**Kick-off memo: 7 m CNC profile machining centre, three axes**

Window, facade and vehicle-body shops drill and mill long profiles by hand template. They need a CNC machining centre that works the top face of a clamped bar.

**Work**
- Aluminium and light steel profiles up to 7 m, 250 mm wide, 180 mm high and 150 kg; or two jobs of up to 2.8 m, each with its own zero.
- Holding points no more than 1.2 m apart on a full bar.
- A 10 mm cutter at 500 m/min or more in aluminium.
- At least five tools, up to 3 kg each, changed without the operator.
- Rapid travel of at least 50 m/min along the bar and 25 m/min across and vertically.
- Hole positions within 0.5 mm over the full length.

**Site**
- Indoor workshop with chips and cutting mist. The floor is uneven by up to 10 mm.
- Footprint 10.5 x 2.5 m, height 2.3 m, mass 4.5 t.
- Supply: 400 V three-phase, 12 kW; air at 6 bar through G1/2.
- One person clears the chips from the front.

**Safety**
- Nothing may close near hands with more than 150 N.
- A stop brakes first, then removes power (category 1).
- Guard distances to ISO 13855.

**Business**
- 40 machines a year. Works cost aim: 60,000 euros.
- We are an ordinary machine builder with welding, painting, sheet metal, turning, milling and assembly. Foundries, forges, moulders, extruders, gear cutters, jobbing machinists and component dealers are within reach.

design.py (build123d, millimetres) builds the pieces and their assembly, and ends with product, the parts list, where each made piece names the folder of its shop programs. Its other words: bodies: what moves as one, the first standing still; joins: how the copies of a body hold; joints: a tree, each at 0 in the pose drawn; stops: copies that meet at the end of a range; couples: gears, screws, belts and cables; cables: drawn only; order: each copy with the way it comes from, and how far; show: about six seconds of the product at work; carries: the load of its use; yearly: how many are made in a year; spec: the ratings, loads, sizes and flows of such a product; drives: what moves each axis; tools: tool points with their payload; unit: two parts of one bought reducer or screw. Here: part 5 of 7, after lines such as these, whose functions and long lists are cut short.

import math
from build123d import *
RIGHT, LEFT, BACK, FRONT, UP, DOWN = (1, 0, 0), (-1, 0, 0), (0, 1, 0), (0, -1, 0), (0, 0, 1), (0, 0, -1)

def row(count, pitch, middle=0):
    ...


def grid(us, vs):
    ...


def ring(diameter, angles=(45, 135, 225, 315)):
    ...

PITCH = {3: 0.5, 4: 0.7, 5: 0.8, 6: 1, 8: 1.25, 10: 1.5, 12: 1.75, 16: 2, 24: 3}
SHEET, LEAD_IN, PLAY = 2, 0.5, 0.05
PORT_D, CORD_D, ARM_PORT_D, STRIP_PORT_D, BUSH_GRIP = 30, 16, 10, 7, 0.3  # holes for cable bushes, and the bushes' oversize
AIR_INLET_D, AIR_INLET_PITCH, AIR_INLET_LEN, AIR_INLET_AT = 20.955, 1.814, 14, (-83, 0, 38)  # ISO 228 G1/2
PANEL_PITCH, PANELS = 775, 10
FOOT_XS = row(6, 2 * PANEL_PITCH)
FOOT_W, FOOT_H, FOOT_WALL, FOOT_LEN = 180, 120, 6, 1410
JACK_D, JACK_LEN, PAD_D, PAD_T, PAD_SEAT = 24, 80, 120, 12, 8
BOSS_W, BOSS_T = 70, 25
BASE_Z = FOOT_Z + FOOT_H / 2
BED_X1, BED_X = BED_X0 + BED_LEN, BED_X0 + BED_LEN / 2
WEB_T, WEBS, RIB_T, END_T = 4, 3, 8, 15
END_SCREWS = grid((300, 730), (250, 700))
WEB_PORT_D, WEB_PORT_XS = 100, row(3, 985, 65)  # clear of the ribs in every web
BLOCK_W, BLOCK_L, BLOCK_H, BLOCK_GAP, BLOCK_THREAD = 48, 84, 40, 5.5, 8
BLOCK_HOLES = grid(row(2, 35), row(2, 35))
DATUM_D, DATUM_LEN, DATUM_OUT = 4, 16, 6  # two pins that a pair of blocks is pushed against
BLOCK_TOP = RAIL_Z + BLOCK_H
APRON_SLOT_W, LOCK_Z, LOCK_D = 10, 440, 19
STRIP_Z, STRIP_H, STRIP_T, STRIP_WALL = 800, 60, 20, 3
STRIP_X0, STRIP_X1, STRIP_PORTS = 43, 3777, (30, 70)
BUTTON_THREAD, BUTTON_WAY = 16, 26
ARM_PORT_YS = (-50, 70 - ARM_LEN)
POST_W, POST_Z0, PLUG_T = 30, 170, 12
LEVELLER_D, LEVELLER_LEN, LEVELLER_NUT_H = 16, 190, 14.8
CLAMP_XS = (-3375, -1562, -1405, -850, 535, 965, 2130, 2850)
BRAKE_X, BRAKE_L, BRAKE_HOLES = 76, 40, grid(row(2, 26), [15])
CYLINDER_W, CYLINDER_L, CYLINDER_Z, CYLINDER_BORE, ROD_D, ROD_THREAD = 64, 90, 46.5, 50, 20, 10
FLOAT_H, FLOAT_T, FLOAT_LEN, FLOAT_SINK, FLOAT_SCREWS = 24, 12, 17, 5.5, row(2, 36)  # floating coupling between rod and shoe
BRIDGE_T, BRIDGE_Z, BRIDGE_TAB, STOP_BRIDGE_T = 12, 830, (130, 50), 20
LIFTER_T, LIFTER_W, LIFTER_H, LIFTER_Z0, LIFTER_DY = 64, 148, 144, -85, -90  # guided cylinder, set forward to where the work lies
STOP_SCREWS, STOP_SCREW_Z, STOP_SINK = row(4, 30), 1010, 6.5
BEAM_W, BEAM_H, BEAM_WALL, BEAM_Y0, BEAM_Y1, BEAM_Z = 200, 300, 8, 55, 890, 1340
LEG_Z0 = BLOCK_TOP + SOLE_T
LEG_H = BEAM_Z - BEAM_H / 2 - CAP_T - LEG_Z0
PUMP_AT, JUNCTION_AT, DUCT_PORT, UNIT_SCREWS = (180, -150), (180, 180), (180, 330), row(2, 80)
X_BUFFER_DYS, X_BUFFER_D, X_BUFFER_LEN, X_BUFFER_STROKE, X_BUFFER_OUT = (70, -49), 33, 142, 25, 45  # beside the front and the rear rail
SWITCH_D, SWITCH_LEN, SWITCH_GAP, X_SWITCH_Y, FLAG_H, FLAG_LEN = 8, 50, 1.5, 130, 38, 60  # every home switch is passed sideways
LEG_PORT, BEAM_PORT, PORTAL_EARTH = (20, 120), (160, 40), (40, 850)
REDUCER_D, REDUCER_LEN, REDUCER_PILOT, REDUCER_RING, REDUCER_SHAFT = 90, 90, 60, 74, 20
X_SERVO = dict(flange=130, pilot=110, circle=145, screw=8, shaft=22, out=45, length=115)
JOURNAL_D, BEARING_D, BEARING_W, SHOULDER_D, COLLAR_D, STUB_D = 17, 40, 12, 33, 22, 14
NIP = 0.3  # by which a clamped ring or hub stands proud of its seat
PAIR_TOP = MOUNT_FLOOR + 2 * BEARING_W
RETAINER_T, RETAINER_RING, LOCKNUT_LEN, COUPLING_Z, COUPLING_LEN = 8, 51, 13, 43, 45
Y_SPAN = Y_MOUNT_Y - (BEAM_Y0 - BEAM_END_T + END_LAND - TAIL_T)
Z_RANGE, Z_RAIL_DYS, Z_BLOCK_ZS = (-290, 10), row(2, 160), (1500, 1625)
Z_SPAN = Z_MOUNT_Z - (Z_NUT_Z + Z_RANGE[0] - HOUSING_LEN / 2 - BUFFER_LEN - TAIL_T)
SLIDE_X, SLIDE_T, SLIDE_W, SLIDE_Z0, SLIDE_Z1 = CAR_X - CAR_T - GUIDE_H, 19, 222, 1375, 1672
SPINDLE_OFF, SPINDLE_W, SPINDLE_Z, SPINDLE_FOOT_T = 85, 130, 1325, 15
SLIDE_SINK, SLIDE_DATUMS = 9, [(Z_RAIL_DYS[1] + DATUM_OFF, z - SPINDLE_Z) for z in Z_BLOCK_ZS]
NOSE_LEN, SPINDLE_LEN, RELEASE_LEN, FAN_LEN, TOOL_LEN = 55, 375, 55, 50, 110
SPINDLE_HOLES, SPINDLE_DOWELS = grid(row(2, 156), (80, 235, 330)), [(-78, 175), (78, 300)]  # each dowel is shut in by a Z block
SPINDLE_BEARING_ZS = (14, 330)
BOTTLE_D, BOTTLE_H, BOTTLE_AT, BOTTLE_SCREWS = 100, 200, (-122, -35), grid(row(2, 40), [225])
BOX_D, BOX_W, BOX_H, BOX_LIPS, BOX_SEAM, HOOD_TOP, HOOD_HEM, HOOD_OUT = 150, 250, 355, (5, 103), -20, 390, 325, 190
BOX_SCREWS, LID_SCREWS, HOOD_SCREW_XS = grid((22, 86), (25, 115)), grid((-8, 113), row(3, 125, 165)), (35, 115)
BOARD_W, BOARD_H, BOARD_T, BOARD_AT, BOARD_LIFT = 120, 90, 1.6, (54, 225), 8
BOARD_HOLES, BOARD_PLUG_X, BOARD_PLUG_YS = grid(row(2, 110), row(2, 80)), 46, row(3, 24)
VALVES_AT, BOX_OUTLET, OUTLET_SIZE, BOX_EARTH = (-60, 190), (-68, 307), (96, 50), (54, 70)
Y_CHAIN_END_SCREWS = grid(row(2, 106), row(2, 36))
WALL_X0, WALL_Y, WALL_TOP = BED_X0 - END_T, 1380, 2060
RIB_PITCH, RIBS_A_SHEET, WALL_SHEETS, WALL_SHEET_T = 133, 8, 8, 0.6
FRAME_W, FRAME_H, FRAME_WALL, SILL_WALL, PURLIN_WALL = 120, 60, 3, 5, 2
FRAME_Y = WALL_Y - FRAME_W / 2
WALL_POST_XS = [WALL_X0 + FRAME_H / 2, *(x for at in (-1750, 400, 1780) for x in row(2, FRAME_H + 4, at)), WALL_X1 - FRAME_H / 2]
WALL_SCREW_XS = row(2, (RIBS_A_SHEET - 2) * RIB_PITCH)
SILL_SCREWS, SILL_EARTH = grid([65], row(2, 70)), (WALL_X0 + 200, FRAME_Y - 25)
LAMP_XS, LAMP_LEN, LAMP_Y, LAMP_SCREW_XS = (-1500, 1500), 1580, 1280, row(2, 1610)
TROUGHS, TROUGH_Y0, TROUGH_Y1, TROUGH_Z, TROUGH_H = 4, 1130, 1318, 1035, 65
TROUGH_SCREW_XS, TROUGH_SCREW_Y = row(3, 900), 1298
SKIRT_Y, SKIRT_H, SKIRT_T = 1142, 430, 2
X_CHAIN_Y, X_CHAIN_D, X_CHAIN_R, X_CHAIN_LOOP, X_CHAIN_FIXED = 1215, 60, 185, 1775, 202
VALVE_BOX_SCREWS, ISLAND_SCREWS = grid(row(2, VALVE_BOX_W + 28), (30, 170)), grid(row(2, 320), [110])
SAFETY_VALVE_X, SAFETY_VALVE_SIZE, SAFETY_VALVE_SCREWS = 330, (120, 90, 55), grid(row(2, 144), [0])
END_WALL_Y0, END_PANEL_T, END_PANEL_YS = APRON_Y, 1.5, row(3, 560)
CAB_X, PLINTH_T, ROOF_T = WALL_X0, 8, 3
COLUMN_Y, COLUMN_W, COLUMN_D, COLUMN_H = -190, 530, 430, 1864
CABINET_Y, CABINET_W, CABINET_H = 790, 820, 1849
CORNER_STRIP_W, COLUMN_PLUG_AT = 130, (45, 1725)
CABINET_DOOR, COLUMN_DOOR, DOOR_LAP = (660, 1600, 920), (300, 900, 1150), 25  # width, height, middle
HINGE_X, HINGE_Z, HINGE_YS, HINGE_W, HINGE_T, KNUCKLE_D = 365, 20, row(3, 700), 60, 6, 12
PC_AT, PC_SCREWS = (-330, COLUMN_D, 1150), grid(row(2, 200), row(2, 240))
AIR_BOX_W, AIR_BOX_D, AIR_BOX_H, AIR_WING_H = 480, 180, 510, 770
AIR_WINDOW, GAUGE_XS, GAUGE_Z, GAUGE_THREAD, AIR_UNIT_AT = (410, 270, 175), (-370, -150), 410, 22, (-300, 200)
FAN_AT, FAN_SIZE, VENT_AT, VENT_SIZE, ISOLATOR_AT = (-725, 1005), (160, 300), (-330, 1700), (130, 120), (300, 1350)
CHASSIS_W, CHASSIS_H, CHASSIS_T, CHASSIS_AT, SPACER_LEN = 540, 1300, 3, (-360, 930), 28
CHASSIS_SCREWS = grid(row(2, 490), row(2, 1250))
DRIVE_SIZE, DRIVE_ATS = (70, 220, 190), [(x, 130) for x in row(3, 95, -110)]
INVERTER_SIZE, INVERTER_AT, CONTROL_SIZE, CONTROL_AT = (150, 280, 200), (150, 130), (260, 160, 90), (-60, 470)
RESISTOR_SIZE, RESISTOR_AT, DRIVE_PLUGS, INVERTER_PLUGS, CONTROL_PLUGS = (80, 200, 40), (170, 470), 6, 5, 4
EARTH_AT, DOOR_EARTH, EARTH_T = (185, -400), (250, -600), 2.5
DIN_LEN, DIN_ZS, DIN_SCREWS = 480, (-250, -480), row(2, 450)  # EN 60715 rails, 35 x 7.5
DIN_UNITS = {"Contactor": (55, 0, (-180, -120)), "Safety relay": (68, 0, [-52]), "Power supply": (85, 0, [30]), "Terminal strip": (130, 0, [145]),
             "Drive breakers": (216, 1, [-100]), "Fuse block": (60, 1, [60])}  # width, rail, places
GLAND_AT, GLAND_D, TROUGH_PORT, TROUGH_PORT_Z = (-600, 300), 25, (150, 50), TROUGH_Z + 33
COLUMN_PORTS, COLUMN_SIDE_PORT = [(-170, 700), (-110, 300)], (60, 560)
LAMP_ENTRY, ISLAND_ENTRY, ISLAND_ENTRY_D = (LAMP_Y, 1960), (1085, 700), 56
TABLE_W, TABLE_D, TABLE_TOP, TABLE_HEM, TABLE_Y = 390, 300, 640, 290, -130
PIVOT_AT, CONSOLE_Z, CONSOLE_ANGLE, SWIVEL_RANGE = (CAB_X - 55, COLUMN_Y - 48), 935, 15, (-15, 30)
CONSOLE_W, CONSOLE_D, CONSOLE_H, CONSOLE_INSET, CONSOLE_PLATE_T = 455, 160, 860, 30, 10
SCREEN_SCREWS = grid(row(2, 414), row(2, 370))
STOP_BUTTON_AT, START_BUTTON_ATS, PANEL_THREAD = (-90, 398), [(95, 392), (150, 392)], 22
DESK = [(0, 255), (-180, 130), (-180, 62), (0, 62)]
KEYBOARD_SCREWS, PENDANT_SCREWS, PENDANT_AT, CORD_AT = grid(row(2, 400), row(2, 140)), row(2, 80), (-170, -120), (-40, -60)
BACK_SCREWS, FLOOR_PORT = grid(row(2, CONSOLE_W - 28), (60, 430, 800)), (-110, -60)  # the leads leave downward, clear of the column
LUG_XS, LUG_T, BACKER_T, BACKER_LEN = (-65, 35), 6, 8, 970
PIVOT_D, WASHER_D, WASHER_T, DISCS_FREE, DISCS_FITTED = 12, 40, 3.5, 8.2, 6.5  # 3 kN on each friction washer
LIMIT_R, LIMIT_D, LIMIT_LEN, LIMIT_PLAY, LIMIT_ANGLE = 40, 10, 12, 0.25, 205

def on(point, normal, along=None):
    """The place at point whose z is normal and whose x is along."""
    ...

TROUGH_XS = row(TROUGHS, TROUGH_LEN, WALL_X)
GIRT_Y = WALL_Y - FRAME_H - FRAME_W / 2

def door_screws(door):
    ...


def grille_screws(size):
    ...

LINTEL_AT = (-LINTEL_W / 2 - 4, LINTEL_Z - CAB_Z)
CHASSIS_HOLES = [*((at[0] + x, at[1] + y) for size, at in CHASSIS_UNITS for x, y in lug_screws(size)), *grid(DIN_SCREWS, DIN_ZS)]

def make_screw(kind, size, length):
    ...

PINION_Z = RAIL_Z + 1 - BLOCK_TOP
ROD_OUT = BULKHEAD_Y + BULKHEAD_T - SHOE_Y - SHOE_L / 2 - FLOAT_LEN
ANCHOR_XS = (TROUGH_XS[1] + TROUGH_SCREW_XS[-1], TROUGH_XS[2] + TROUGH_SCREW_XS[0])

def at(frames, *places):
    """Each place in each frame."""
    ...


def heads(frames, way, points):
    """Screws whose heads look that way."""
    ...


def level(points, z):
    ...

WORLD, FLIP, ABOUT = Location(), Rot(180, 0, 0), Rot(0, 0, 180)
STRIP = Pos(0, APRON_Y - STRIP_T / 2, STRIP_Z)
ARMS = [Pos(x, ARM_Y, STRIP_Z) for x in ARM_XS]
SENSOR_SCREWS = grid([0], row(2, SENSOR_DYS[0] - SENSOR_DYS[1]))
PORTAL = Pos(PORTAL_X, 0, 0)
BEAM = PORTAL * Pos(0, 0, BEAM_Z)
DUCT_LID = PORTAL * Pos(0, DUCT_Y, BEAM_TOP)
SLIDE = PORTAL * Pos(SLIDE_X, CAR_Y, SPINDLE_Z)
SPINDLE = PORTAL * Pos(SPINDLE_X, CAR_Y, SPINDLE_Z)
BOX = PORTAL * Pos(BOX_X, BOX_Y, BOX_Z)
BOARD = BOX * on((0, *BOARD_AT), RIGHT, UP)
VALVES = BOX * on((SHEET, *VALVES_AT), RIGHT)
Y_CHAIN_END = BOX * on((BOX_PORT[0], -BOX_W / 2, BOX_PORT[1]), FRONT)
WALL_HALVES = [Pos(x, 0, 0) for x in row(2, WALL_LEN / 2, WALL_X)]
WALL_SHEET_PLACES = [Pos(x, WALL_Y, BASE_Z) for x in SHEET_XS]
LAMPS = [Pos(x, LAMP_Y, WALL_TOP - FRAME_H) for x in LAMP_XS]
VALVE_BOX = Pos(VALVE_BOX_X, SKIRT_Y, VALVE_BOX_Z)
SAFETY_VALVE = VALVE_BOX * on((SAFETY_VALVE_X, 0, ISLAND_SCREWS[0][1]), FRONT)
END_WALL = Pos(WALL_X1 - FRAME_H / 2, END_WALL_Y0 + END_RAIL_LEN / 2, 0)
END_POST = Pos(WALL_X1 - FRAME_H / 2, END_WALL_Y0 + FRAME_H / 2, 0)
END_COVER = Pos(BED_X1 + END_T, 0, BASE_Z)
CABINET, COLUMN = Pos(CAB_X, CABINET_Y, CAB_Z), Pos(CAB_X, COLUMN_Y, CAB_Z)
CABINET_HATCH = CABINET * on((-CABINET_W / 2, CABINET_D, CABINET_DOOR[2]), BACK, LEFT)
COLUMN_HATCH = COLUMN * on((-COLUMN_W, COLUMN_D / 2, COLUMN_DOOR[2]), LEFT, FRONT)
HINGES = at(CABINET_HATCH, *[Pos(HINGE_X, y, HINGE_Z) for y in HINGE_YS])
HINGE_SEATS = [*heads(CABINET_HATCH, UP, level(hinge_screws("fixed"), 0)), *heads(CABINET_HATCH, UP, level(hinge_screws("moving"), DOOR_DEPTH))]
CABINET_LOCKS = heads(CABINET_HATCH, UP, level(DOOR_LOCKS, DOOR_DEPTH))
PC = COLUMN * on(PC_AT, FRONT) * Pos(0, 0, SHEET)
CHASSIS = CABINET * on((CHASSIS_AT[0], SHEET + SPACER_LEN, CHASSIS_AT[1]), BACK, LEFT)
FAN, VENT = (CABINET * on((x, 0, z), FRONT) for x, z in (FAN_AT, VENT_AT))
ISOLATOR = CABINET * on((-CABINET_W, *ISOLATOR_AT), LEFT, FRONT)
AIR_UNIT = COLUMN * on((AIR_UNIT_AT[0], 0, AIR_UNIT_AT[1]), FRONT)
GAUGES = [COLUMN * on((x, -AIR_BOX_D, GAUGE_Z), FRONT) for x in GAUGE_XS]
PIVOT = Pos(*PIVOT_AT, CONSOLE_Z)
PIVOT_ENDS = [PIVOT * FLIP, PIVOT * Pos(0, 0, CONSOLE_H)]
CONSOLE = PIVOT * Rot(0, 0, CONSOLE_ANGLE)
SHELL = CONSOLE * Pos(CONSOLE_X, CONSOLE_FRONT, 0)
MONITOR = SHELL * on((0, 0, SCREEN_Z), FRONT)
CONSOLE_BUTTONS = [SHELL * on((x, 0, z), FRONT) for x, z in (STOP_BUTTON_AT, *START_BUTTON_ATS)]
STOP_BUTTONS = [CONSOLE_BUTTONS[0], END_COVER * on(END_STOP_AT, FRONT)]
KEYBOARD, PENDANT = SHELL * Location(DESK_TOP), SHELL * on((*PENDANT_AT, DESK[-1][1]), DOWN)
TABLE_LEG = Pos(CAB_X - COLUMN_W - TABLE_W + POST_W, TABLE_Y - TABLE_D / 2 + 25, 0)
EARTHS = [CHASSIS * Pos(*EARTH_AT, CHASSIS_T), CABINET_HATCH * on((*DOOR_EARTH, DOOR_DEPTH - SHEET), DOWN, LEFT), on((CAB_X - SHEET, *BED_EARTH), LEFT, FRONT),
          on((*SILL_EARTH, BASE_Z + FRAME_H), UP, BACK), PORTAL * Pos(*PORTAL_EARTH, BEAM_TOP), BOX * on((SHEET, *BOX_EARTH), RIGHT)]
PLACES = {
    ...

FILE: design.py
    "Slide plate": [SLIDE],
    "Slide screw": heads(SLIDE, LEFT, [(SLIDE_SINK - SLIDE_T, dy + y, block - SPINDLE_Z + z) for dy in Z_RAIL_DYS for block in Z_BLOCK_ZS for y, z in BLOCK_HOLES]),
    "Spindle dowel": heads(SLIDE, LEFT, [(18 - SLIDE_T, y, z) for y, z in SPINDLE_DOWELS]),
    "Spindle housing": [SPINDLE],
    "Spindle stator": [SPINDLE],
    "Front bearing pair": [SPINDLE * Pos(0, 0, SPINDLE_BEARING_ZS[0])],
    "Rear spindle bearing": [SPINDLE * Pos(0, 0, SPINDLE_BEARING_ZS[1])],
    "Spindle shaft": [SPINDLE],
    "Spindle rotor": [SPINDLE],
    "Drawbar": [SPINDLE],
    "Disc stack": [SPINDLE],
    "Release cylinder": [SPINDLE * Pos(0, 0, SPINDLE_LEN)],
    "Release piston": [SPINDLE * Pos(0, 0, SPINDLE_LEN)],
    "Spindle fan": [SPINDLE * Pos(0, 0, SPINDLE_LEN + RELEASE_LEN)],
    "Spindle screw": heads(SPINDLE, LEFT, [(SPINDLE_OFF - SPINDLE_FOOT_T, y, z) for y, z in SPINDLE_HOLES]),
    "Mist bottle": [SPINDLE],
    "Bottle screw": heads(SPINDLE, LEFT, [(-SPINDLE_W / 2 - 5, y, z) for y, z in BOTTLE_SCREWS]),
    "Head box": [BOX],
    "Y chain end": [Y_CHAIN_END],
    "Y chain screw": heads(Y_CHAIN_END, UP, level(Y_CHAIN_END_SCREWS, 3)),
    "Outlet grommet": [BOX * on((0, *BOX_OUTLET), LEFT)],
    "Head box screw": heads(BOX, RIGHT, [(SHEET, y, z) for y, z in BOX_SCREWS]),
    "Head box lid": [BOX * Pos(BOX_D, 0, 0)],
    "Lid screw": heads(BOX, RIGHT, [(BOX_D + SHEET, y, z) for y, z in LID_SCREWS]),
    "Hood": [BOX],
    "Hood screw": [BOX * on((x, s * (BOX_W / 2 + SHEET), HOOD_HEM + 15), (0, s, 0)) for s in (-1, 1) for x in HOOD_SCREW_XS],
    "Standoff": at(BOARD, *[Pos(x, y, 0) for x, y in BOARD_HOLES]),
    "Head board": [BOARD * Pos(0, 0, BOARD_LIFT)],
    "Board screw": heads(BOARD, UP, level(BOARD_HOLES, BOARD_LIFT + BOARD_T)),
    "Head valves": [VALVES],
    "Head valve screw": heads(VALVES, DOWN, [(x, 0, -SHEET) for x in row(2, 50)]),

    "Left sill": [WALL_HALVES[0] * Pos(0, FRAME_Y, BASE_Z + FRAME_H / 2)],
    "Right sill": [WALL_HALVES[1] * Pos(0, FRAME_Y, BASE_Z + FRAME_H / 2)],
    "Sill screw": [Pos(foot + x, FRAME_Y + y, BASE_Z + SILL_WALL) for foot in FOOT_XS for x, y in SILL_SCREWS],
    "Sill nut": [on((foot + x, FRAME_Y + y, BASE_Z - FOOT_WALL), DOWN) for foot in FOOT_XS for x, y in SILL_SCREWS],
    "Wall post": [*(Pos(x, WALL_Y - FRAME_H / 2, BASE_Z + FRAME_H) for x in WALL_POST_XS), END_POST * Pos(0, 0, BASE_Z + FRAME_H)],
    "Left top beam": [WALL_HALVES[0] * Pos(0, FRAME_Y, WALL_TOP - FRAME_H / 2)],
    "Right top beam": [WALL_HALVES[1] * Pos(0, FRAME_Y, WALL_TOP - FRAME_H / 2)],
    "Girt": at(WALL_HALVES, Pos(0, GIRT_Y, TROUGH_Z - SKIRT_T - FRAME_H / 2)),
    "Valve skirt": [Pos(TROUGH_XS[0], SKIRT_Y, TROUGH_Z)],
    "Skirt": [Pos(x, SKIRT_Y, TROUGH_Z) for x in TROUGH_XS[1:]],
    "Trough": [Pos(x, TROUGH_Y0, TROUGH_Z) for x in TROUGH_XS],
    "Chain anchor": [Pos(X_CHAIN_FIXED, X_CHAIN_Y, TROUGH_Z + SHEET)],
    "Trough screw": [Pos(x + dx, TROUGH_SCREW_Y, TROUGH_Z + SHEET + 3 * (x + dx in ANCHOR_XS)) for x in TROUGH_XS for dx in TROUGH_SCREW_XS],
    "Valve island": [VALVE_BOX * on((0, 0, ISLAND_SCREWS[0][1]), FRONT)],
    "Island screw": heads(VALVE_BOX, FRONT, [(x, -3, z) for x, z in ISLAND_SCREWS]),
    "Safety valve": [SAFETY_VALVE],
    "Safety valve screw": heads(SAFETY_VALVE, UP, level(SAFETY_VALVE_SCREWS, 3)),
    "Valve box": [VALVE_BOX],
    "Valve box screw": heads(VALVE_BOX, FRONT, [(x, -SHEET, z) for x, z in VALVE_BOX_SCREWS]),
    "Wall sheet": WALL_SHEET_PLACES,
    "Wall screw": heads(WALL_SHEET_PLACES, BACK, [(x, WALL_SHEET_T, WALL_TOP - BASE_Z - FRAME_H / 2) for x in WALL_SCREW_XS]),
    "Wall foot screw": heads(WALL_SHEET_PLACES, BACK, [(x, WALL_SHEET_T, FRAME_H / 2) for x in WALL_SCREW_XS]),
    "Lamp": LAMPS,
    "Lamp tube": LAMPS,
    "Lamp screw": heads(LAMPS, DOWN, [(x, 0, -3) for x in LAMP_SCREW_XS]),
    "End rail": at(END_WALL, Pos(0, 0, BASE_Z + FRAME_H / 2), Pos(0, 0, WALL_TOP - FRAME_H / 2)),
    "End panel": [END_WALL * Pos(FRAME_H / 2, 0, BASE_Z)],
    "End panel screw": heads(END_WALL, RIGHT, [(FRAME_H / 2 + END_PANEL_T, y, z) for y in END_PANEL_YS for z in (BASE_Z + FRAME_H / 2, WALL_TOP - FRAME_H / 2)]),
    "End cover": [END_COVER],
    "End cover screw": heads(WORLD, RIGHT, [(BED_X1 + END_T + SHEET, y, z) for y, z in END_SCREWS[:2]]),

    "Cabinet plinth": [CABINET],
    "Cabinet front": [CABINET],
    "Cabinet back": [CABINET],
    "Cabinet roof": [CABINET * Pos(0, 0, CABINET_H)],
    "Cabinet door": [CABINET_HATCH],
    "Door seal": [CABINET_HATCH],
    "Moving leaf": HINGES,
    "Door lock": CABINET_LOCKS,
    "Door lock nut": at(CABINET_LOCKS, Pos(0, 0, -SHEET) * FLIP),
    "Door cam": CABINET_LOCKS,
    "Fixed leaf": HINGES,
    "Hinge nut": at(HINGE_SEATS, Pos(0, 0, -SHEET) * FLIP),
    "Hinge screw": at(HINGE_SEATS, Pos(0, 0, HINGE_T)),
    "Column plinth": [COLUMN],
    "Column front": [COLUMN],
    "Column back": [COLUMN],
    "Column roof": [COLUMN * Pos(0, 0, COLUMN_H)],
    "Column door": [COLUMN_HATCH],
    "Column door screw": heads(COLUMN_HATCH, UP, [(x, z - COLUMN_DOOR[2], SHEET) for x, z in door_screws(COLUMN_DOOR)]),
    "Industrial PC": [PC],
    "PC screw": heads(PC, DOWN, level(PC_SCREWS, -SHEET)),
    "Lintel": [CABINET * Pos(LINTEL_AT[0], 0, LINTEL_AT[1])],
    "Recess panel": [CABINET],
    "Corner strip": [CABINET],
    "Cabinet screw": heads(WORLD, LEFT, [(CAB_X - ROOF_T, y, z) for y, z in END_SCREWS]),
    "Air box": [COLUMN],
    "Air box roof": [COLUMN * Pos(-SHEET, -AIR_BOX_D, AIR_BOX_H)],
    "Air unit": [AIR_UNIT],
    "Air unit screw": heads(AIR_UNIT, UP, [(x, 0, 3) for x in row(2, 190)]),
    "Gauge": GAUGES,
    "Gauge nut": at(GAUGES, Pos(0, 0, -SHEET) * FLIP),
    "Side table": [Pos(CAB_X - COLUMN_W, TABLE_Y, TABLE_TOP)],
    "Table leg": [TABLE_LEG * Pos(0, 0, POST_Z0)],
    "Chassis spacer": at(CHASSIS, *[Pos(x, y, -SPACER_LEN) for x, y in CHASSIS_SCREWS]),
    "Chassis": [CHASSIS],
    "Chassis nut": heads(CHASSIS, DOWN, level(CHASSIS_HOLES, 0)),
    "Chassis screw": heads(CHASSIS, UP, level(CHASSIS_SCREWS, CHASSIS_T)),
    "Axis drive": at(CHASSIS, *[Pos(x, y, CHASSIS_T) for x, y in DRIVE_ATS]),
    "Inverter": [CHASSIS * Pos(*INVERTER_AT, CHASSIS_T)],
    "Controller": [CHASSIS * Pos(*CONTROL_AT, CHASSIS_T)],
    "Braking resistor": [CHASSIS * Pos(*RESISTOR_AT, CHASSIS_T)],
    "Cabinet rail": [CHASSIS * Pos(0, z, CHASSIS_T) for z in DIN_ZS],
    "Unit screw": [CHASSIS * Pos(x, y, CHASSIS_T + (1 if y in DIN_ZS else 3)) for x, y in CHASSIS_HOLES],
    **{name: [CHASSIS * Pos(x, DIN_ZS[rail], CHASSIS_T) for x in xs] for name, (_, rail, xs) in DIN_UNITS.items()},
    "Filter fan": [FAN],
    "Outlet filter": [VENT],
    "Grille screw": [*heads(FAN, UP, level(grille_screws(FAN_SIZE), 4)), *heads(VENT, UP, level(grille_screws(VENT_SIZE), 4))],
    "Isolator": [ISOLATOR],
    "Isolator screw": heads(ISOLATOR, UP, [(0, y, 4) for y in row(2, 84)]),
    "Mains gland": [CABINET * Pos(*GLAND_AT, -PLINTH_T) * FLIP],
    "Earth lug": EARTHS,
    "Earth screw": [EARTHS[0] * Pos(0, 0, EARTH_T), EARTHS[1] * Pos(0, 0, -SHEET) * FLIP, *at(EARTHS[2:], Pos(0, 0, EARTH_T))],
    "Earth nut": [EARTHS[0] * Pos(0, 0, -CHASSIS_T) * FLIP, EARTHS[1] * Pos(0, 0, EARTH_T)],
    "Lintel grommet": [CABINET * on((LINTEL_AT[0], SHEET, LINTEL_AT[1]), BACK), COLUMN * on((LINTEL_AT[0], COLUMN_D - SHEET, LINTEL_AT[1]), FRONT)],
    "Entry frame": [on((CAB_X, X_CHAIN_Y, TROUGH_PORT_Z), RIGHT)],
    "Island entry": [on((CAB_X, *ISLAND_ENTRY), RIGHT)],
    "Lamp entry": [on((CAB_X, *LAMP_ENTRY), RIGHT)],
    "Column plug": heads(COLUMN, RIGHT, [(0, *COLUMN_PLUG_AT)]),
    "Wall bush": [*heads(COLUMN, FRONT, [(x, 0, z) for x, z in COLUMN_PORTS]), *heads(COLUMN, RIGHT, [(0, *COLUMN_SIDE_PORT)]),
                  *heads(CONSOLE, DOWN, [(*FLOOR_PORT, 0)]), DUCT_LID * Pos(*DUCT_PORT, SHEET), BEAM * on((BEAM_W / 2, *BEAM_PORT), RIGHT),
                  *heads(PORTAL, DOWN, [(*LEG_PORT, z) for z in (LEG_Z0 + LEG_H, BLOCK_TOP)])],
    "Cord bush": heads(SHELL, DOWN, [(*CORD_AT, DESK[-1][1])]),
    "Arm bush": heads(ARMS[::2], DOWN, [(0, y, -STRIP_H / 2) for y in ARM_PORT_YS]),
    "Strip bush": heads(STRIP, DOWN, [(s * x, 0, -STRIP_H / 2) for s in (-1, 1) for inset in STRIP_PORTS for x in (STRIP_X0 + inset, STRIP_X1 - inset)]),

    "Swivel lug": at(PIVOT, Pos(0, 0, -WASHER_T - LUG_T / 2), Pos(0, 0, CONSOLE_H + WASHER_T + LUG_T / 2)),
    "Lug backer": [Pos(PIVOT_AT[0], COLUMN_Y + SHEET, CONSOLE_Z + CONSOLE_H / 2)],
    "Friction washer": PIVOT_ENDS,
    "Disc springs": at(PIVOT_ENDS, Pos(0, 0, WASHER_T + LUG_T)),
    "Pivot screw": PIVOT_ENDS,
    "Limit screw": [CONSOLE * on((*ring(2 * LIMIT_R, [LIMIT_ANGLE])[0], z), way) for z, way in ((0, DOWN), (CONSOLE_H, UP))],
    "Console floor": [CONSOLE],
    "Console plate": [CONSOLE * Pos(0, 0, CONSOLE_H - CONSOLE_PLATE_T)],
    "Console shell": [SHELL],
    "Console back": [SHELL * Pos(0, CONSOLE_D, 0)],
    "Console screw": heads(SHELL, BACK, [(x, CONSOLE_D + SHEET, z) for x, z in BACK_SCREWS]),
    "Desk": [SHELL],
    "Desk floor": [SHELL * Pos(0, 0, DESK[-1][1])],
    "Desk side": at(SHELL, *[Pos(x, 0, 0) for x in row(2, CONSOLE_W - 12 + SHEET)]),
    "Monitor": [MONITOR],
    "Screen": [MONITOR],
    "Screen gasket": [MONITOR],
    "Monitor screw": heads(MONITOR, UP, level(SCREEN_SCREWS, 4)),
    "Keyboard": [KEYBOARD],
    "Keyboard screw": heads(KEYBOARD, UP, level(KEYBOARD_SCREWS, 4)),
    "Pendant": [PENDANT],
    "Pendant screw": heads(PENDANT, UP, [(0, y, 3) for y in PENDANT_SCREWS]),
    "Reset button": CONSOLE_BUTTONS[1:2],
    "Start button": CONSOLE_BUTTONS[2:],
    "Stop legend": STOP_BUTTONS,
    "Stop button": at(STOP_BUTTONS, Pos(0, 0, 1)),
    "Button nut": at([*CONSOLE_BUTTONS, STOP_BUTTONS[1]], Pos(0, 0, -SHEET) * FLIP),
}

# Machine screws go one diameter or more into their threads, or through a clinch nut, and on what moves they get thread locker; 2 mm sheet and tube take tapping screws.
CAP, BUTTON, TAPPING = "ISO4762", "ISO7380", ("TAPPING", 4.8, 13)
SCREWS = {
    "Handle screw": (BUTTON, 5, 10), "Bed rail screw": (CAP, 6, 25), "Rack screw": (CAP, 6, 25),
    "Panel screw": (BUTTON, 5, 10), "Strip screw": (BUTTON, 5, 12), "Arm screw": (CAP, 6, 20), "Blade screw": (BUTTON, 6, 16), "Sensor screw": (BUTTON, 5, 16),
    "Shoe guide screw": (CAP, 5, 65), "Rod coupling screw": (CAP, 5, 16), "Haunch screw": (BUTTON, 6, 8), "Cheek screw": (BUTTON, 6, 10), "Hinge screw": (BUTTON, 5, 12),
    "Clamp screw": (CAP, 6, 14), "Cylinder screw": (CAP, 6, 100), "Jaw screw": (CAP, 8, 40), "Pad screw": (CAP, 5, 14), "Stop cylinder screw": (CAP, 8, 70), "Stop screw": (CAP, 6, 16),
    "Tool rack screw": (CAP, 6, 16), "Fork screw": (BUTTON, 5, 12), "Sole screw": (CAP, 6, 25), "Leg cover screw": (BUTTON, 6, 10), "Face screw": (CAP, 8, 20), "Hatch screw": (CAP, 4, 16),
    "Duct screw": (BUTTON, 5, 10), "Duct unit screw": (BUTTON, 5, 10), "Guide screw": (BUTTON, 5, 12), "Chain plate screw": (CAP, 6, 16), "Chain end screw": (CAP, 6, 10), "Mesh screw": (CAP, 10, 35), "Guard screw": (BUTTON, 5, 10),
    "Reducer screw": (CAP, 6, 16), "Pinion screw": (CAP, 6, 20), "X motor screw": (CAP, 8, 25), "Y rail screw": (CAP, 6, 25), "Nut screw": (CAP, 6, 25), "Housing screw": (CAP, 8, 25),
    "Retainer screw": (CAP, 5, 45), "Motor screw": (CAP, 6, 20), "Y tail screw": (CAP, 8, 25), "Z tail screw": (CAP, 6, 60), "Cap screw": (CAP, 4, 25), "Carriage screw": (CAP, 6, 25),
    "Z rail screw": (CAP, 6, 25), "Slide screw": (CAP, 6, 16), "Spindle screw": (CAP, 8, 30), "Bottle screw": (CAP, 6, 16), "Head box screw": (BUTTON, 6, 8), "Board screw": (CAP, 3, 6),
    "Head valve screw": (BUTTON, 5, 10), "Sill screw": (CAP, 8, 25), "Wall foot screw": (BUTTON, 5, 8), "End cover screw": (CAP, 8, 16), "PC screw": (BUTTON, 5, 10),
    "Cabinet screw": (CAP, 8, 16), "Chassis screw": (CAP, 8, 16), "Earth screw": (CAP, 5, 12), "Collar screw": (CAP, 3, 8), "Duct lip screw": (BUTTON, 5, 8), "Unit screw": (BUTTON, 5, 10),
    **{f"{name} screw": TAPPING for name in ("Gun", "Lid", "Hood", "Y chain", "Trough", "Island", "Safety valve", "Valve box", "Wall", "Lamp", "End panel", "Column door", "Air unit",
                                             "Grille", "Isolator", "Console", "Monitor", "Keyboard", "Pendant")},
}


def copies(name, piece=None):
    piece = piece or make_screw(*SCREWS[name])
    return [place * piece for place in PLACES[name]]


def each(*names):
    """Every copy of these pieces."""
    return [copy for name in names for copy in ([f"{name}-{k + 1}" for k in range(len(PLACES[name]))] if name in PLACES else [name])]


def share(k, parts, *names):
    """The copies that belong to the k-th of several like assemblies."""
    return [copy for name in names for count in [len(PLACES[name]) // parts] for copy in each(name)[k * count:(k + 1) * count]]


def run_of(first, last):
    """The pieces from one name to another, in the order of their places."""
    names = list(PLACES)
    return names[names.index(first):names.index(last) + 1]


def place_of(copy):
    name, number = copy.rsplit("-", 1)
    return PLACES[name][int(number) - 1]


def spot(frame, x=0, y=0, z=0):
    return [round(v, 2) for v in (frame * Pos(x, y, z)).position]


def facing(frame, way=UP):
    return [round(v, 4) + 0 for v in (frame * Pos(*way)).position - frame.position]


# ---------------------------------------------------------------- What each piece is made of, or bought as

STEEL, SHEET_STEEL, ALUMINIUM, EXTRUSION = "mild steel S235", "steel DC01", "aluminium 6061-T6", "aluminium 6063-T6"
GREY, LIGHT, BLACK, RED, ORANGE = "#54585c paint", "#a9adb0 paint", "#121212 paint", "#c23c1c paint", "#ee7a28 paint"
MADE = [
    (STEEL, GREY, ["Foot tube", "Foot boss", "Lower beam", "Upper beam", "Bed web", "Bed rib", "Bed end", "Bed seat", "Rack seat", "Buffer stand", "Stand gusset", "Home flag", "Stop bridge", "Bridge",
                   "Hose tray", "Chip chute", "Tray runner", "Middle runner",
                   "Apron bracket", "Apron carrier", "Arm pad", "Arm gusset", "Lock keeper", "Arm post", "Foot plug", "Tool rack", "Left sill", "Right sill", "Wall post", "Left top beam", "Right top beam", "Girt",
                   "End rail", "Cabinet plinth", "Column plinth", "Lintel", "Table leg", "Chassis spacer", "Swivel lug", "Lug backer", "Console floor", "Console plate"]),
    (SHEET_STEEL, GREY, ["Chip tray", "Middle tray", "Corner strip", "Valve skirt", "Skirt", "Trough", "Valve box", "End panel", "Cabinet front", "Cabinet back", "Cabinet roof", "Cabinet door", "Column front", "Column back",
                         "Column roof", "Column door", "Recess panel", "Air box", "Air box roof", "Side table", "Console shell", "Console back", "Desk", "Desk floor", "Desk side"]),
    (STEEL, RED, ["Clamp body", "Clamp side", "Clamp foot", "Brake foot", "Clamp bulkhead", "Jaw plate", "Front sole", "Rear sole", "Leg face", "Leg back", "Leg side", "Haunch", "Haunch side", "Wing", "Front cap", "Rear cap",
                  "Portal beam", "Beam front", "Beam rear", "Duct", "Duct end", "Chain arm", "Y seat", "Carriage plate", "Cheek", "Carriage roof", "Box plate", "Z seat"]),
    (SHEET_STEEL, RED, ["Duct lid"]),
    (SHEET_STEEL, BLACK, ["Apron panel", "End cover", "Leg cover", "Chain guide", "Pinion guard"]),
    (SHEET_STEEL, ORANGE, ["Head box", "Head box lid"]),
    (SHEET_STEEL, "#85898c paint", ["Hood"]),
    (STEEL, "#85898c paint", ["Beam face"]),
    (STEEL, LIGHT, ["Arm root", "Arm", "Blade pad"]),
    (STEEL, BLACK, ["Tray handle", "Arm collar"]),
    (STEEL, "blackened steel", ["Foot pad", "Jaw shoe", "Mesh plate", "Nut housing", "Retainer"]),
    ("galvanised steel DX51D", "zinc steel", ["Chassis"]),
    (EXTRUSION, "aluminium", ["Left strip", "Right strip"]),
    (ALUMINIUM, "aluminium", ["Arm blade", "Fixed jaw", "Moving jaw", "Stop plate", "Hatch", "Motor bracket", "Y tail block", "Z tail block", "Bearing cap", "Slide plate"]),
    ("acetal (POM)", "#e4e2da plastic", ["Jaw pad", "Shoe guide", "Tool fork", "Friction washer"]),
    (STEEL, "zinc steel", ["Chain plate"]),
    ("FR4", "green", ["Head board"]),
]


def thread(way, points, size, depth, pitch=None, male=False):
    """Threads that begin at the points and run in against that way."""
    return [{"male": male, "d": size, "pitch": pitch or PITCH[size], "from": list(p), "to": list(Vector(*p) - Vector(*way) * depth)} for p in points]


def stud(way, point, size, length, pitch=None):
    return thread(way, [point], size, length, pitch, male=True)


def bought(name, finish, grams, *threads, material="steel"):
    return {"bought": name, "finish": finish, "material": material, "grams": grams, **({"threads": sum(threads, [])} if threads else {})}


def cased(name, finish, grams, *threads):
    return bought(name, finish, grams, *threads, material="plastic")


GUIDE, RACK_SET, REDUCER = "linear guide size 25, profile rail with preloaded, self-lubricating ball blocks", "helical rack and pinion set, module 2, 30 teeth, ground", "planetary reducer 10:1, size 90, 70 N m, 112 N m peak"
X_MOTOR_UNIT, Y_MOTOR_UNIT = "servo motor 400 V 1.5 kW 4.8 N m 3000 rpm with encoder", "servo motor 400 V 0.75 kW 2.4 N m 3000 rpm with encoder"
Z_MOTOR_UNIT = "servo motor 400 V 0.9 kW 2.9 N m 3000 rpm with encoder and 24 V brake"
Y_SCREW_UNIT, Z_SCREW_UNIT = (f"ball screw 25 x 10 with self-lubricating flanged nut and machined ends, {span + PAIR_TOP + LOCKNUT_LEN + 19:.0f} long" for span in (Y_SPAN, Z_SPAN))
SPINDLE_UNIT, TOOL_UNIT = "spindle motor 380 V 5.5 kW 18000 rpm ISO 30, air cooled, with tool release, taper air blast and thermal switch", "ISO 30 ER32 collet chuck with pull stud and 10 mm HSS end mill"
CYLINDER_UNIT, LIFTER_UNIT = "compact air cylinder 50 x 50, 10 bar, rod tapped M10, with piloted check valve and reed switches", "guided air cylinder 50 x 100, 10 bar, plain bushes, with reed switches"
THRUST_PAIR, LAMP_UNIT, MONITOR_UNIT = "angular contact ball bearing 7203, paired", "sealed fluorescent luminaire 230 V 58 W", "15 inch panel monitor 24 V 25 W"
HINGE_UNIT, LOCK_UNIT = "screw-on cabinet hinge, 120 degrees", "quarter-turn cabinet lock M22 with square drive, IP65"
DARK, IVORY, PALE, YELLOW, BRIGHT = "#1c1c1e plastic", "#e6e2d4 plastic", "#b9bcbe plastic", "#e8c414 plastic", "polished steel"
BED_GUIDE = f"{GUIDE} and cover strip"
BLOCK, BED_BLOCK = (bought(guide, BRIGHT, 510, thread(UP, level(BLOCK_HOLES, BLOCK_H), 6, BLOCK_THREAD)) for guide in (GUIDE, BED_GUIDE))
UNIT_THREADS, SENSOR_THREADS = (thread(DOWN, level(screws, 0), 5, 12) for screws in (grid([0], UNIT_SCREWS), SENSOR_SCREWS))
ORIGIN = (0, 0, 0)
BOUGHT = {
    "Jack screw": bought("levelling screw M24 x 80 with hexagon end", "zinc steel", 310, stud(DOWN, ORIGIN, JACK_D, JACK_LEN)),
    "Jack nut": {"bought": "ISO4032 M24"}, "Foot nut": {"bought": "ISO4032 M16"}, "Sill nut": {"bought": "ISO7040 M8"}, "Earth nut": {"bought": "ISO7040 M5"},
    "Switch nut": {"bought": "ISO4035 M8x1"}, "Mesh washer": {"bought": "ISO7089 M10"}, "Duct nut": {"bought": "CLINCH M5"}, "Chassis nut": {"bought": "CLINCH M5"},
    "Hinge nut": {"bought": "CLINCH M5"},
    "X buffer": bought("hydraulic shock absorber M33 x 1.5, 25 stroke, 195 J", "blackened steel", 480, stud(UP, (0, 0, -X_BUFFER_STROKE - 8), X_BUFFER_D, X_BUFFER_LEN - X_BUFFER_STROKE - 16, 1.5)),
    "Buffer nut": bought("slotted round lock nut M33 x 1.5", "blackened steel", 25, thread(DOWN, [ORIGIN], X_BUFFER_D, 8, 1.5)),
    "Buffer": bought("rubber buffer 20 x 30 with M6 stud", "black rubber", 20, stud(UP, ORIGIN, 6, 10), material="rubber"),
    "Y buffer": bought("rubber buffer 20 x 15 with M6 stud", "black rubber", 12, stud(UP, ORIGIN, 6, 10), material="rubber"),
    "Bed rail": bought(BED_GUIDE, BRIGHT, 13300), "Rail cover": bought("self-adhesive stainless steel cover tape for size 25 rails", BRIGHT, 80, material="stainless steel"), "Y rail": bought(GUIDE, BRIGHT, 2700), "Z rail": bought(GUIDE, BRIGHT, 1730),
    "Clamp block": BED_BLOCK, "X block": BED_BLOCK, "Y block": BLOCK, "Z block": BLOCK,
    "Rail brake": bought("rail clamp for size 25 guide, spring applied, air released, 1200 N", "blackened steel", 450, thread(UP, level(BRAKE_HOLES, BLOCK_H), 6, BLOCK_THREAD)),
    "Rack": bought(RACK_SET, "blackened steel", 8200), "Pinion": bought(RACK_SET, "blackened steel", 540),
    "Pinion washer": bought("shaft end washer 6.6 x 28 x 4", "zinc steel", 18),
    # A quarter turn of a lock frees its panel's foot; lock and cam are drawn shut
    "Panel lock": bought("quarter-turn lock with square drive, M19", "chrome", 55, stud(UP, ORIGIN, LOCK_D, 20, 1), material="zinc"),
    "Lock cam": bought("nut and cam for quarter-turn lock, M19", "zinc steel", 40, thread(UP, [(0, 0, -SHEET)], LOCK_D, 19, 1)),
    "Clamp button": bought("push button M16 24 V", "chrome", 30, stud(UP, ORIGIN, BUTTON_THREAD, 14, 1)),
    "Strip nut": bought("panel nut M16 x 1", "brass", 3, thread(DOWN, [ORIGIN], BUTTON_THREAD, 3, 1), material="brass"),
    "Button plate": cased("legend plate 70 x 46 for 16 mm button", "#f0f0ec plastic", 4),
    "Blow gun": bought("blow gun with hanger, 10 bar", "aluminium", 190, material="aluminium"),  # it lifts off the hanger
    "Blade knob": cased("star knob 40 with M6 stud", DARK, 25, stud(UP, ORIGIN, 6, 16)),
    "Arm plug": bought("ribbed tube end plug 60 x 30", "black rubber", 30, material="rubber"),
    "Handle rose": cased("rose for 10 mm bow handle", DARK, 5),
    "Light barrier": cased("safety light barrier 24 V 3 W, retro-reflective", YELLOW, 380, SENSOR_THREADS),
    "Reflector": cased("double-sided reflector for light barrier", DARK, 40, SENSOR_THREADS),
    "Levelling foot": bought("levelling foot M16 x 190, 90 base", "zinc steel", 720, stud(UP, (0, 0, LEVELLER_LEN), LEVELLER_D, LEVELLER_LEN - 28)),
    "Clamp cylinder": bought(CYLINDER_UNIT, "aluminium", 760, material="aluminium"),
    "Clamp piston": bought(CYLINDER_UNIT, BRIGHT, 300, thread(FRONT, [(0, -ROD_OUT, 0)], ROD_THREAD, 16)),
    "Rod coupling": bought("floating rod coupling M10 with flange, 1 mm of side play", "zinc steel", 115, stud(DOWN, (0, 0, FLOAT_LEN), ROD_THREAD, 13)),
    "Stop cylinder": bought(LIFTER_UNIT, "aluminium", 2800, material="aluminium"),
    "Stop rods": bought(LIFTER_UNIT, BRIGHT, 3500, thread(RIGHT, [(LIFTER_T + 2, y, STOP_SCREW_Z - BRIDGE_Z) for y in STOP_SCREWS], 6, 15)),
    "Workpiece": {**bought("aluminium box section 100 x 60 x 3", "aluminium", 4270, material="aluminium"), "prop": True},
    "Tool holder": bought(TOOL_UNIT, BRIGHT, 750), "Cutter": bought(TOOL_UNIT, BRIGHT, 46),
    "Grease pump": cased("grease pump 24 V 20 W with 0.5 l cartridge, five outlets", PALE, 1800, UNIT_THREADS),
    "Junction box": cased("sensor distribution box 24 V, 4 ports", PALE, 450, UNIT_THREADS),
    "Chain end": cased("energy chain moving end bracket, 120 x 60", DARK, 160), "Chain anchor": cased("energy chain fixed end bracket, 120 x 60", DARK, 190),
    "Y chain anchor": cased("energy chain fixed end bracket, 80 x 40", DARK, 60), "Y chain end": cased("energy chain moving end bracket with flange and strain relief, 80 x 40", DARK, 55),
    "Home switch": bought("inductive proximity switch M8 24 V, 3 mm range", "brass", 20, stud(DOWN, ORIGIN, SWITCH_D, SWITCH_LEN, 1), material="brass"),
    "Reducer case": bought(REDUCER, "blackened steel", 2700, thread(DOWN, level(ring(REDUCER_RING), 0), 6, 14), thread(UP, level(ring(X_SERVO["circle"]), REDUCER_LEN), 8, 18)),
    "Reducer input": bought(REDUCER, BRIGHT, 220), "Reducer output": bought(REDUCER, BRIGHT, 780, thread(DOWN, [(0, 0, PINION_Z + NIP)], 6, 19)),
    "X motor": bought(X_MOTOR_UNIT, BLACK, 4700), "X rotor": bought(X_MOTOR_UNIT, BRIGHT, 1900), "X encoder": cased(X_MOTOR_UNIT, DARK, 300),
    "Y motor": bought(Y_MOTOR_UNIT, BLACK, 1750), "Y rotor": bought(Y_MOTOR_UNIT, BRIGHT, 700), "Y encoder": cased(Y_MOTOR_UNIT, DARK, 150),

    "Z motor": bought(Z_MOTOR_UNIT, BLACK, 2000), "Z rotor": bought(Z_MOTOR_UNIT, BRIGHT, 820), "Z brake": bought(Z_MOTOR_UNIT, BLACK, 700), "Z encoder": cased(Z_MOTOR_UNIT, DARK, 150),
    "Y ball screw": bought(Y_SCREW_UNIT, BRIGHT, 3200, stud(DOWN, (0, 0, PAIR_TOP - 1), JOURNAL_D, LOCKNUT_LEN + 2, 1)), "Y ball nut": bought(Y_SCREW_UNIT, BRIGHT, 450),
    "Z ball screw": bought(Z_SCREW_UNIT, BRIGHT, 1750, stud(DOWN, (0, 0, PAIR_TOP - 1), JOURNAL_D, LOCKNUT_LEN + 2, 1)), "Z ball nut": bought(Z_SCREW_UNIT, BRIGHT, 450),
    "Thrust inner ring": bought(THRUST_PAIR, BRIGHT, 25), "Thrust outer ring": bought(THRUST_PAIR, BRIGHT, 40),
    "Tail inner ring": {"bought": "BEARING 6203"}, "Tail outer ring": {"bought": "BEARING 6203"},
    "Locknut": bought("precision locknut M17 x 1", "blackened steel", 40, thread(DOWN, [ORIGIN], JOURNAL_D, LOCKNUT_LEN, 1)),
    "Coupling": bought("bellows coupling 14 x 19 with clamp hubs, 15 N m", "aluminium", 120, material="aluminium"),
    "Spindle dowel": {"bought": "ISO2338 6x30"}, "Jaw dowel": {"bought": "ISO2338 6x16"}, "Datum pin": {"bought": f"ISO2338 {DATUM_D}x{DATUM_LEN}"},
    "Spindle housing": bought(SPINDLE_UNIT, "#d4d4ce paint", 9500, thread(LEFT, [(-SPINDLE_W / 2, y, z) for y, z in BOTTLE_SCREWS], 6, 12), material="aluminium"),
    "Spindle stator": bought(SPINDLE_UNIT, "copper", 6200), "Spindle rotor": bought(SPINDLE_UNIT, BRIGHT, 1400), "Spindle shaft": bought(SPINDLE_UNIT, BRIGHT, 2900),
    "Front bearing pair": bought(SPINDLE_UNIT, BRIGHT, 480), "Rear spindle bearing": bought(SPINDLE_UNIT, BRIGHT, 150),
    "Drawbar": bought(SPINDLE_UNIT, BRIGHT, 310), "Disc stack": bought(SPINDLE_UNIT, "blackened steel", 260),
    "Release cylinder": bought(SPINDLE_UNIT, "aluminium", 560, material="aluminium"), "Release piston": bought(SPINDLE_UNIT, "aluminium", 300, material="aluminium"), "Spindle fan": cased(SPINDLE_UNIT, DARK, 480),
    "Mist bottle": cased("mist lubricator 1 l with nozzle, 6 bar", IVORY, 1300),
    "Standoff": {"bought": "STANDOFF M3x8"},
    "Head valves": bought("valve block, 2 solenoid valves 24 V 2 W, 10 bar", "aluminium", 380, thread(DOWN, [(x, 0, 0) for x in row(2, 50)], 5, 12), material="aluminium"),
    "Valve island": bought("valve island, 18 solenoid valves 24 V 1 W, 10 bar, two pressure zones, field bus and sensor inputs", "aluminium", 2600, material="aluminium"),
    "Safety valve": bought("two-channel monitored changeover valve 24 V 4 W, 10 bar, spring return to low pressure", "aluminium", 1100, material="aluminium"),
    "Wall sheet": bought("trapezoidal steel cladding sheet 0.6, coil coated", "#b4bcc4 paint", 11150),
    "Lamp": cased(LAMP_UNIT, PALE, 2300), "Lamp tube": bought(LAMP_UNIT, "#fafafa plastic", 300, material="glass"),
    "Industrial PC": bought("industrial PC 24 V 60 W, fanless", "aluminium", 4500, thread(DOWN, level(PC_SCREWS, 0), 5, 12), material="aluminium"),
    "Door seal": bought("self-adhesive EPDM door seal, hollow section 12 x 17", "black rubber", 480, material="rubber"),
    "Fixed leaf": bought(HINGE_UNIT, BLACK, 210, material="zinc"), "Moving leaf": bought(HINGE_UNIT, BLACK, 115, material="zinc"),
    "Door lock": bought(LOCK_UNIT, "chrome", 45, stud(UP, ORIGIN, PANEL_THREAD, 14, 1.5), material="zinc"), "Door cam": bought(LOCK_UNIT, "zinc steel", 40),
    "Door lock nut": bought("lock nut M22 x 1.5", "zinc steel", 10, thread(DOWN, [ORIGIN], PANEL_THREAD, 5, 1.5)),
    "Air unit": bought("air service unit G1/2 10 bar, two regulators, with 24 V pressure switch", BLACK, 1300, thread(LEFT, [AIR_INLET_AT], AIR_INLET_D, AIR_INLET_LEN, AIR_INLET_PITCH), material="aluminium"),
    "Gauge": bought("panel pressure gauge 50, 0 to 10 bar", "chrome", 110, stud(UP, ORIGIN, GAUGE_THREAD, 20, 1.5), material="brass"),
    "Gauge nut": bought("panel nut M22 x 1.5", "brass", 10, thread(DOWN, [ORIGIN], GAUGE_THREAD, 5, 1.5), material="brass"),
    "Axis drive": cased("servo drive 400 V 6 A, 18 A peak, with 24 V logic supply, brake output, braking resistor and safe torque off", PALE, 2600),
    "Inverter": cased("spindle inverter 400 V 7.5 kW, fan cooled, with brake chopper, standstill output and safe torque off", PALE, 6500),
    "Braking resistor": bought("braking resistor 75 ohm 400 W, aluminium cased, with thermal switch", "aluminium", 1200, material="aluminium"),
    "Controller": cased("CNC controller 24 V 30 W with inputs and outputs", PALE, 1800),
    "Cabinet rail": bought("top-hat rail 35 x 7.5", "zinc steel", 160),
    "Contactor": cased("contactor 400 V 40 A, 24 V coil, with mirror contact", PALE, 620),
    "Safety relay": cased("safety relay 24 V, two channels, with monitored reset, feedback loop, delayed outputs and standstill monitor", YELLOW, 480),
    "Drive breakers": cased("circuit breakers 400 V, three poles, on a busbar: three of 10 A and one of 20 A", PALE, 1400), "Fuse block": cased("fuse terminals 24 V, ten ways, 2 to 6 A", PALE, 220),
    "Power supply": cased("power supply 400 V to 24 V 20 A with fuse", PALE, 1500), "Terminal strip": cased("terminal blocks with circuit breakers, neutral terminal and earth bar, 32 A", PALE, 800),
    "Filter fan": cased("filter fan 24 V 15 W", PALE, 1100), "Outlet filter": cased("cabinet outlet filter", DARK, 180),
    "Isolator": cased("main isolator 400 V 40 A, four poles, lockable", YELLOW, 350),
    "Mains gland": cased("cable gland M25", PALE, 25, stud(UP, ORIGIN, GLAND_D, PLINTH_T, 1.5)),
    "Earth lug": bought("earth lug M5 with toothed lock washer", "brass", 4, material="brass"),
    **{name: bought(f"cable entry plate IP54 for {hole} mm hole", "black rubber", grams, material="rubber") for name, hole, grams in (
        ("Entry frame", "150 x 50", 27), ("Island entry", ISLAND_ENTRY_D, 6), ("Lamp entry", PORT_D, 2))},
    "Column plug": bought(f"blanking grommet for {CORD_D} mm hole", "black rubber", 0.7, material="rubber"),
    **{name: bought(f"cable grommet for {hole} mm hole", "black rubber", grams, material="rubber") for name, hole, grams in (
        ("Web bush", WEB_PORT_D, 5), ("Lintel grommet", "60 x 60", 7), ("Outlet grommet", "96 x 50", 9),
        ("Wall bush", PORT_D, 1.1), ("Cord bush", CORD_D, 0.5), ("Arm bush", ARM_PORT_D, 0.22), ("Strip bush", STRIP_PORT_D, 0.11))},
    "Disc springs": bought(f"disc spring stack, four DIN 2093 A 25 in series, {DISCS_FREE} free", "blackened steel", 18),
    "Pivot screw": bought("shoulder screw 12 x 16, M10, class 12.9, with locking patch", "blackened steel", 40, stud(UP, ORIGIN, 10, 16)),
    "Limit screw": bought("shoulder screw 10 x 12, M8, class 12.9, with locking patch", "blackened steel", 22, stud(UP, ORIGIN, 8, 13)),
    "Monitor": bought(MONITOR_UNIT, "#26282a paint", 4200, material="aluminium"), "Screen": bought(MONITOR_UNIT, "#5a625e plastic", 570, material="glass"),
    "Screen gasket": bought(MONITOR_UNIT, "black rubber", 25, material="rubber"),
    "Keyboard": bought("machine keyboard with feed override, 24 V", "#9a9d9f paint", 1100, material="aluminium"), "Pendant": cased("hand wheel pendant 24 V in its holster", DARK, 650),
    "Stop legend": cased("emergency stop legend plate", YELLOW, 7),
    "Stop button": cased("emergency stop button 22 mm 24 V, two break contacts", "#c01818 plastic", 70, stud(UP, ORIGIN, PANEL_THREAD, 20, 1.5)),
    **{f"{name} button": cased("push button 22 mm 24 V", DARK, 40, stud(UP, ORIGIN, PANEL_THREAD, 20, 1.5)) for name in ("Reset", "Start")},
    "Button nut": cased("panel nut M22 x 1.5, plastic", DARK, 3, thread(DOWN, [ORIGIN], PANEL_THREAD, 5, 1.5)),
}
PIECES = {
    **{name: {"folder": name.lower().replace(" ", "_"), "material": material, "finish": finish} for material, finish, names in MADE for name in names},
    **{name: {"bought": f"{kind} {'' if kind == 'TAPPING' else 'M'}{size}x{length}"} for name, (kind, size, length) in SCREWS.items()},
    **BOUGHT,
}
PIECES["Foot boss"]["threads"] = thread(DOWN, [ORIGIN], JACK_D, BOSS_T)

# ---------------------------------------------------------------- What moves, and how it is joined

CLAMP_COUNT = len(CLAMP_XS)
JAW_PIECES = ("Jaw screw", "Jaw pad", "Pad screw")
SCREW_PIECES = ("Thrust inner ring", "Locknut", "Coupling", "Tail inner ring")
MOUNT_PIECES = ("Motor bracket", "Thrust outer ring", "Retainer", "Retainer screw", "Motor screw", "Tail outer ring", "Bearing cap", "Cap screw")
NUT_PIECES = ("Nut housing", "Nut screw", "Housing screw")
BODIES = {
    "frame": each("Foot tube"),
    "portal": each(*run_of("X block", "Chain end screw"), *each("Home switch")[:2], *each("Switch nut")[:2], *run_of("Mesh plate", "Reducer case"), "Reducer screw", "X motor", "X encoder", "X motor screw",
                   "Y seat", "Y rail", "Y rail screw", "Y motor", "Y encoder", "Y tail block", "Y tail screw", *share(0, 2, *MOUNT_PIECES), "Y buffer",
                   *share(0, 3, "Datum pin"), *each("Wall bush")[4:], "Earth lug-5", "Earth screw-5"),
    "pinion": each("Reducer output", "Pinion", "Pinion washer", "Pinion screw"),
    "x rotor": each("X rotor", "Reducer input"),
    "y screw": each("Y ball screw", "Y rotor", *share(0, 2, *SCREW_PIECES)),
    "carriage": each("Y block", "Y ball nut", *share(0, 2, *NUT_PIECES), *run_of("Carriage plate", "Z rail screw"), "Z motor", "Z brake", "Z encoder", "Z tail block", "Z tail screw", "Home switch-3",
                     *share(1, 2, *MOUNT_PIECES), "Buffer", *share(1, 3, "Datum pin"), *run_of("Head box", "Head valve screw"), "Switch nut-3", "Earth lug-6", "Earth screw-6"),
    "z screw": each("Z ball screw", "Z rotor", *share(1, 2, *SCREW_PIECES)),
    "slide": each("Z ball nut", *share(1, 2, *NUT_PIECES), *run_of("Z block", "Rear spindle bearing"), *run_of("Release cylinder", "Bottle screw"), *share(2, 3, "Datum pin")),
    "spindle": each(*run_of("Spindle shaft", "Disc stack"), "Tool holder-1", "Cutter-1"),
    **{f"clamp {k + 1}": share(k, CLAMP_COUNT, *run_of("Clamp block", "Clamp cylinder"), "Cylinder screw") + share(k, 2 * CLAMP_COUNT, *JAW_PIECES) for k in range(CLAMP_COUNT)},
    **{f"jaw {k + 1}": share(k, CLAMP_COUNT, "Clamp piston", "Jaw shoe", "Rod coupling", "Rod coupling screw", "Moving jaw") + share(CLAMP_COUNT + k, 2 * CLAMP_COUNT, *JAW_PIECES) for k in range(CLAMP_COUNT)},
    **{f"stop {k + 1}": share(k, 2, "Stop rods", "Stop plate", "Stop screw") for k in range(2)},
    "console": each(*run_of("Friction washer", "Start button"), "Stop legend-1", "Stop button-1", *each("Button nut")[:-1], "Wall bush-4", "Cord bush"),
    "door": each(*run_of("Cabinet door", "Door lock nut"), *share(1, 2, "Hinge nut", "Hinge screw"), "Earth lug-2", "Earth screw-2", "Earth nut-2"),
    **{f"door cam {n}": [f"Door cam-{n}"] for n in (1, 2)},
}


def joined(names, to, how="weld", count=1):
    """Each copy of those pieces with the nearest copies of another."""
    def nearest(copy):
        return sorted((c for c in each(*to.split(", ")) if c != copy), key=lambda c: (place_of(c).position - place_of(copy).position).length)[:count]
    return [[a, b, how] for a, b in sorted({tuple(sorted((copy, other))) for copy in each(*names.split(", ")) for other in nearest(copy)})]


def across(names, to):
    """Welds of cross members to the front and the rear beam of their half of the bed."""
    return [[copy, beam, "weld"] for copy in each(*names) for beam in each(to) if (place_of(beam).position.X > BED_X) == (place_of(copy).position.X > BED_X)]


def butted(name, length=2):
    """Lengths that are welded end to end, in runs of so many."""
    copies_ = each(name)
    return [[a, b, "weld"] for k, (a, b) in enumerate(zip(copies_, copies_[1:])) if (k + 1) % length]


JOINS = [
    *joined("Foot boss", "Foot tube"), *across(["Foot tube", "Bed rib", "Bed end"], "Lower beam"), *across(["Bed rib", "Bed end", "Stop bridge", "Bridge"], "Upper beam"), *butted("Lower beam"), *butted("Upper beam"),
    *joined("Bed web", "Lower beam"), *joined("Bed web", "Upper beam"),
    *joined("Bed seat, Rack seat, Buffer stand, Stand gusset, Home flag, Apron bracket, Arm gusset", "Upper beam"), *joined("Stand gusset", "Buffer stand"),
    *joined("Chip chute, Hose tray", "Bed rib", count=2), *joined("Web bush", "Bed web", "press"), *joined("Tray runner, Middle runner", "Foot tube"), *joined("Lock keeper", "Lower beam"),
    *[[bracket, f"Apron carrier-{1 + k // (PANELS // 2)}", "weld"] for k, bracket in enumerate(each("Apron bracket"))],
    *joined("Arm gusset", "Arm pad"), *[[f"Apron carrier-{n}", f"Arm pad-{n + k}", "weld"] for n in (1, 2) for k in (0, 1)],
    *joined("Jack screw", "Foot pad", "rests"), *joined("Rail cover", "Bed rail", "glue"),
    *joined("Chip tray", "Tray runner", "rests", 2), *joined("Middle tray", "Middle runner", "rests", 2),  # each tray pulls out forward like a drawer
    *joined("Arm", "Arm root"), *joined("Arm post, Blade pad", "Arm"), ["Foot plug-1", "Arm post-1", "weld"], *joined("Arm plug", "Arm", "press"),
    *[[copy, body, how] for k, body in enumerate(each("Clamp body")) for name, how in (("Clamp side", "weld"), ("Jaw plate", "weld"), ("Jaw dowel", "press")) for copy in share(k, CLAMP_COUNT, name)],
    *[[copy, wall, "weld"] for k in range(CLAMP_COUNT) for copy in share(k, CLAMP_COUNT, "Clamp foot", "Brake foot", "Clamp bulkhead") for wall in share(k, CLAMP_COUNT, "Clamp body", "Clamp side")],
    *[[holder, fork, "snap"] for holder, fork in zip(each("Tool holder")[1:], each("Tool fork")[1:])],
    ["Tool holder-1", "Drawbar-1", "snap"],  # the disc stack draws the pull stud in by the fingers, and the release piston lets it go
    *joined("Leg face, Leg back", "Front sole"), *joined("Leg face, Leg back", "Front cap"), *joined("Leg side", "Leg face"), *joined("Leg side", "Leg back"),
    *joined("Haunch, Wing", "Rear sole"), *joined("Haunch, Wing", "Rear cap"), *joined("Haunch side", "Haunch"), *joined("Haunch side", "Wing"),
    *joined("Front cap, Rear cap, Beam front, Beam rear, Y seat, Duct, Duct end", "Portal beam"), *joined("Duct end", "Duct"), *joined("Chain arm", "Beam rear"),
    *joined("Cheek, Carriage roof, Z seat", "Carriage plate"), *joined("Cheek", "Carriage roof"), *joined("Cheek", "Box plate"),
    ["Coupling-1", "Y ball screw-1", "clamp"], ["Coupling-1", "Y rotor-1", "clamp"], ["Coupling-2", "Z ball screw-1", "clamp"], ["Coupling-2", "Z rotor-1", "clamp"],
    ["Tail inner ring-1", "Y ball screw-1", "press"], ["Tail inner ring-2", "Z ball screw-1", "press"],
    *[[pin, f"{plate}-1", "press"] for k, plate in enumerate(("Rear sole", "Carriage plate", "Slide plate")) for pin in share(k, 3, "Datum pin")],
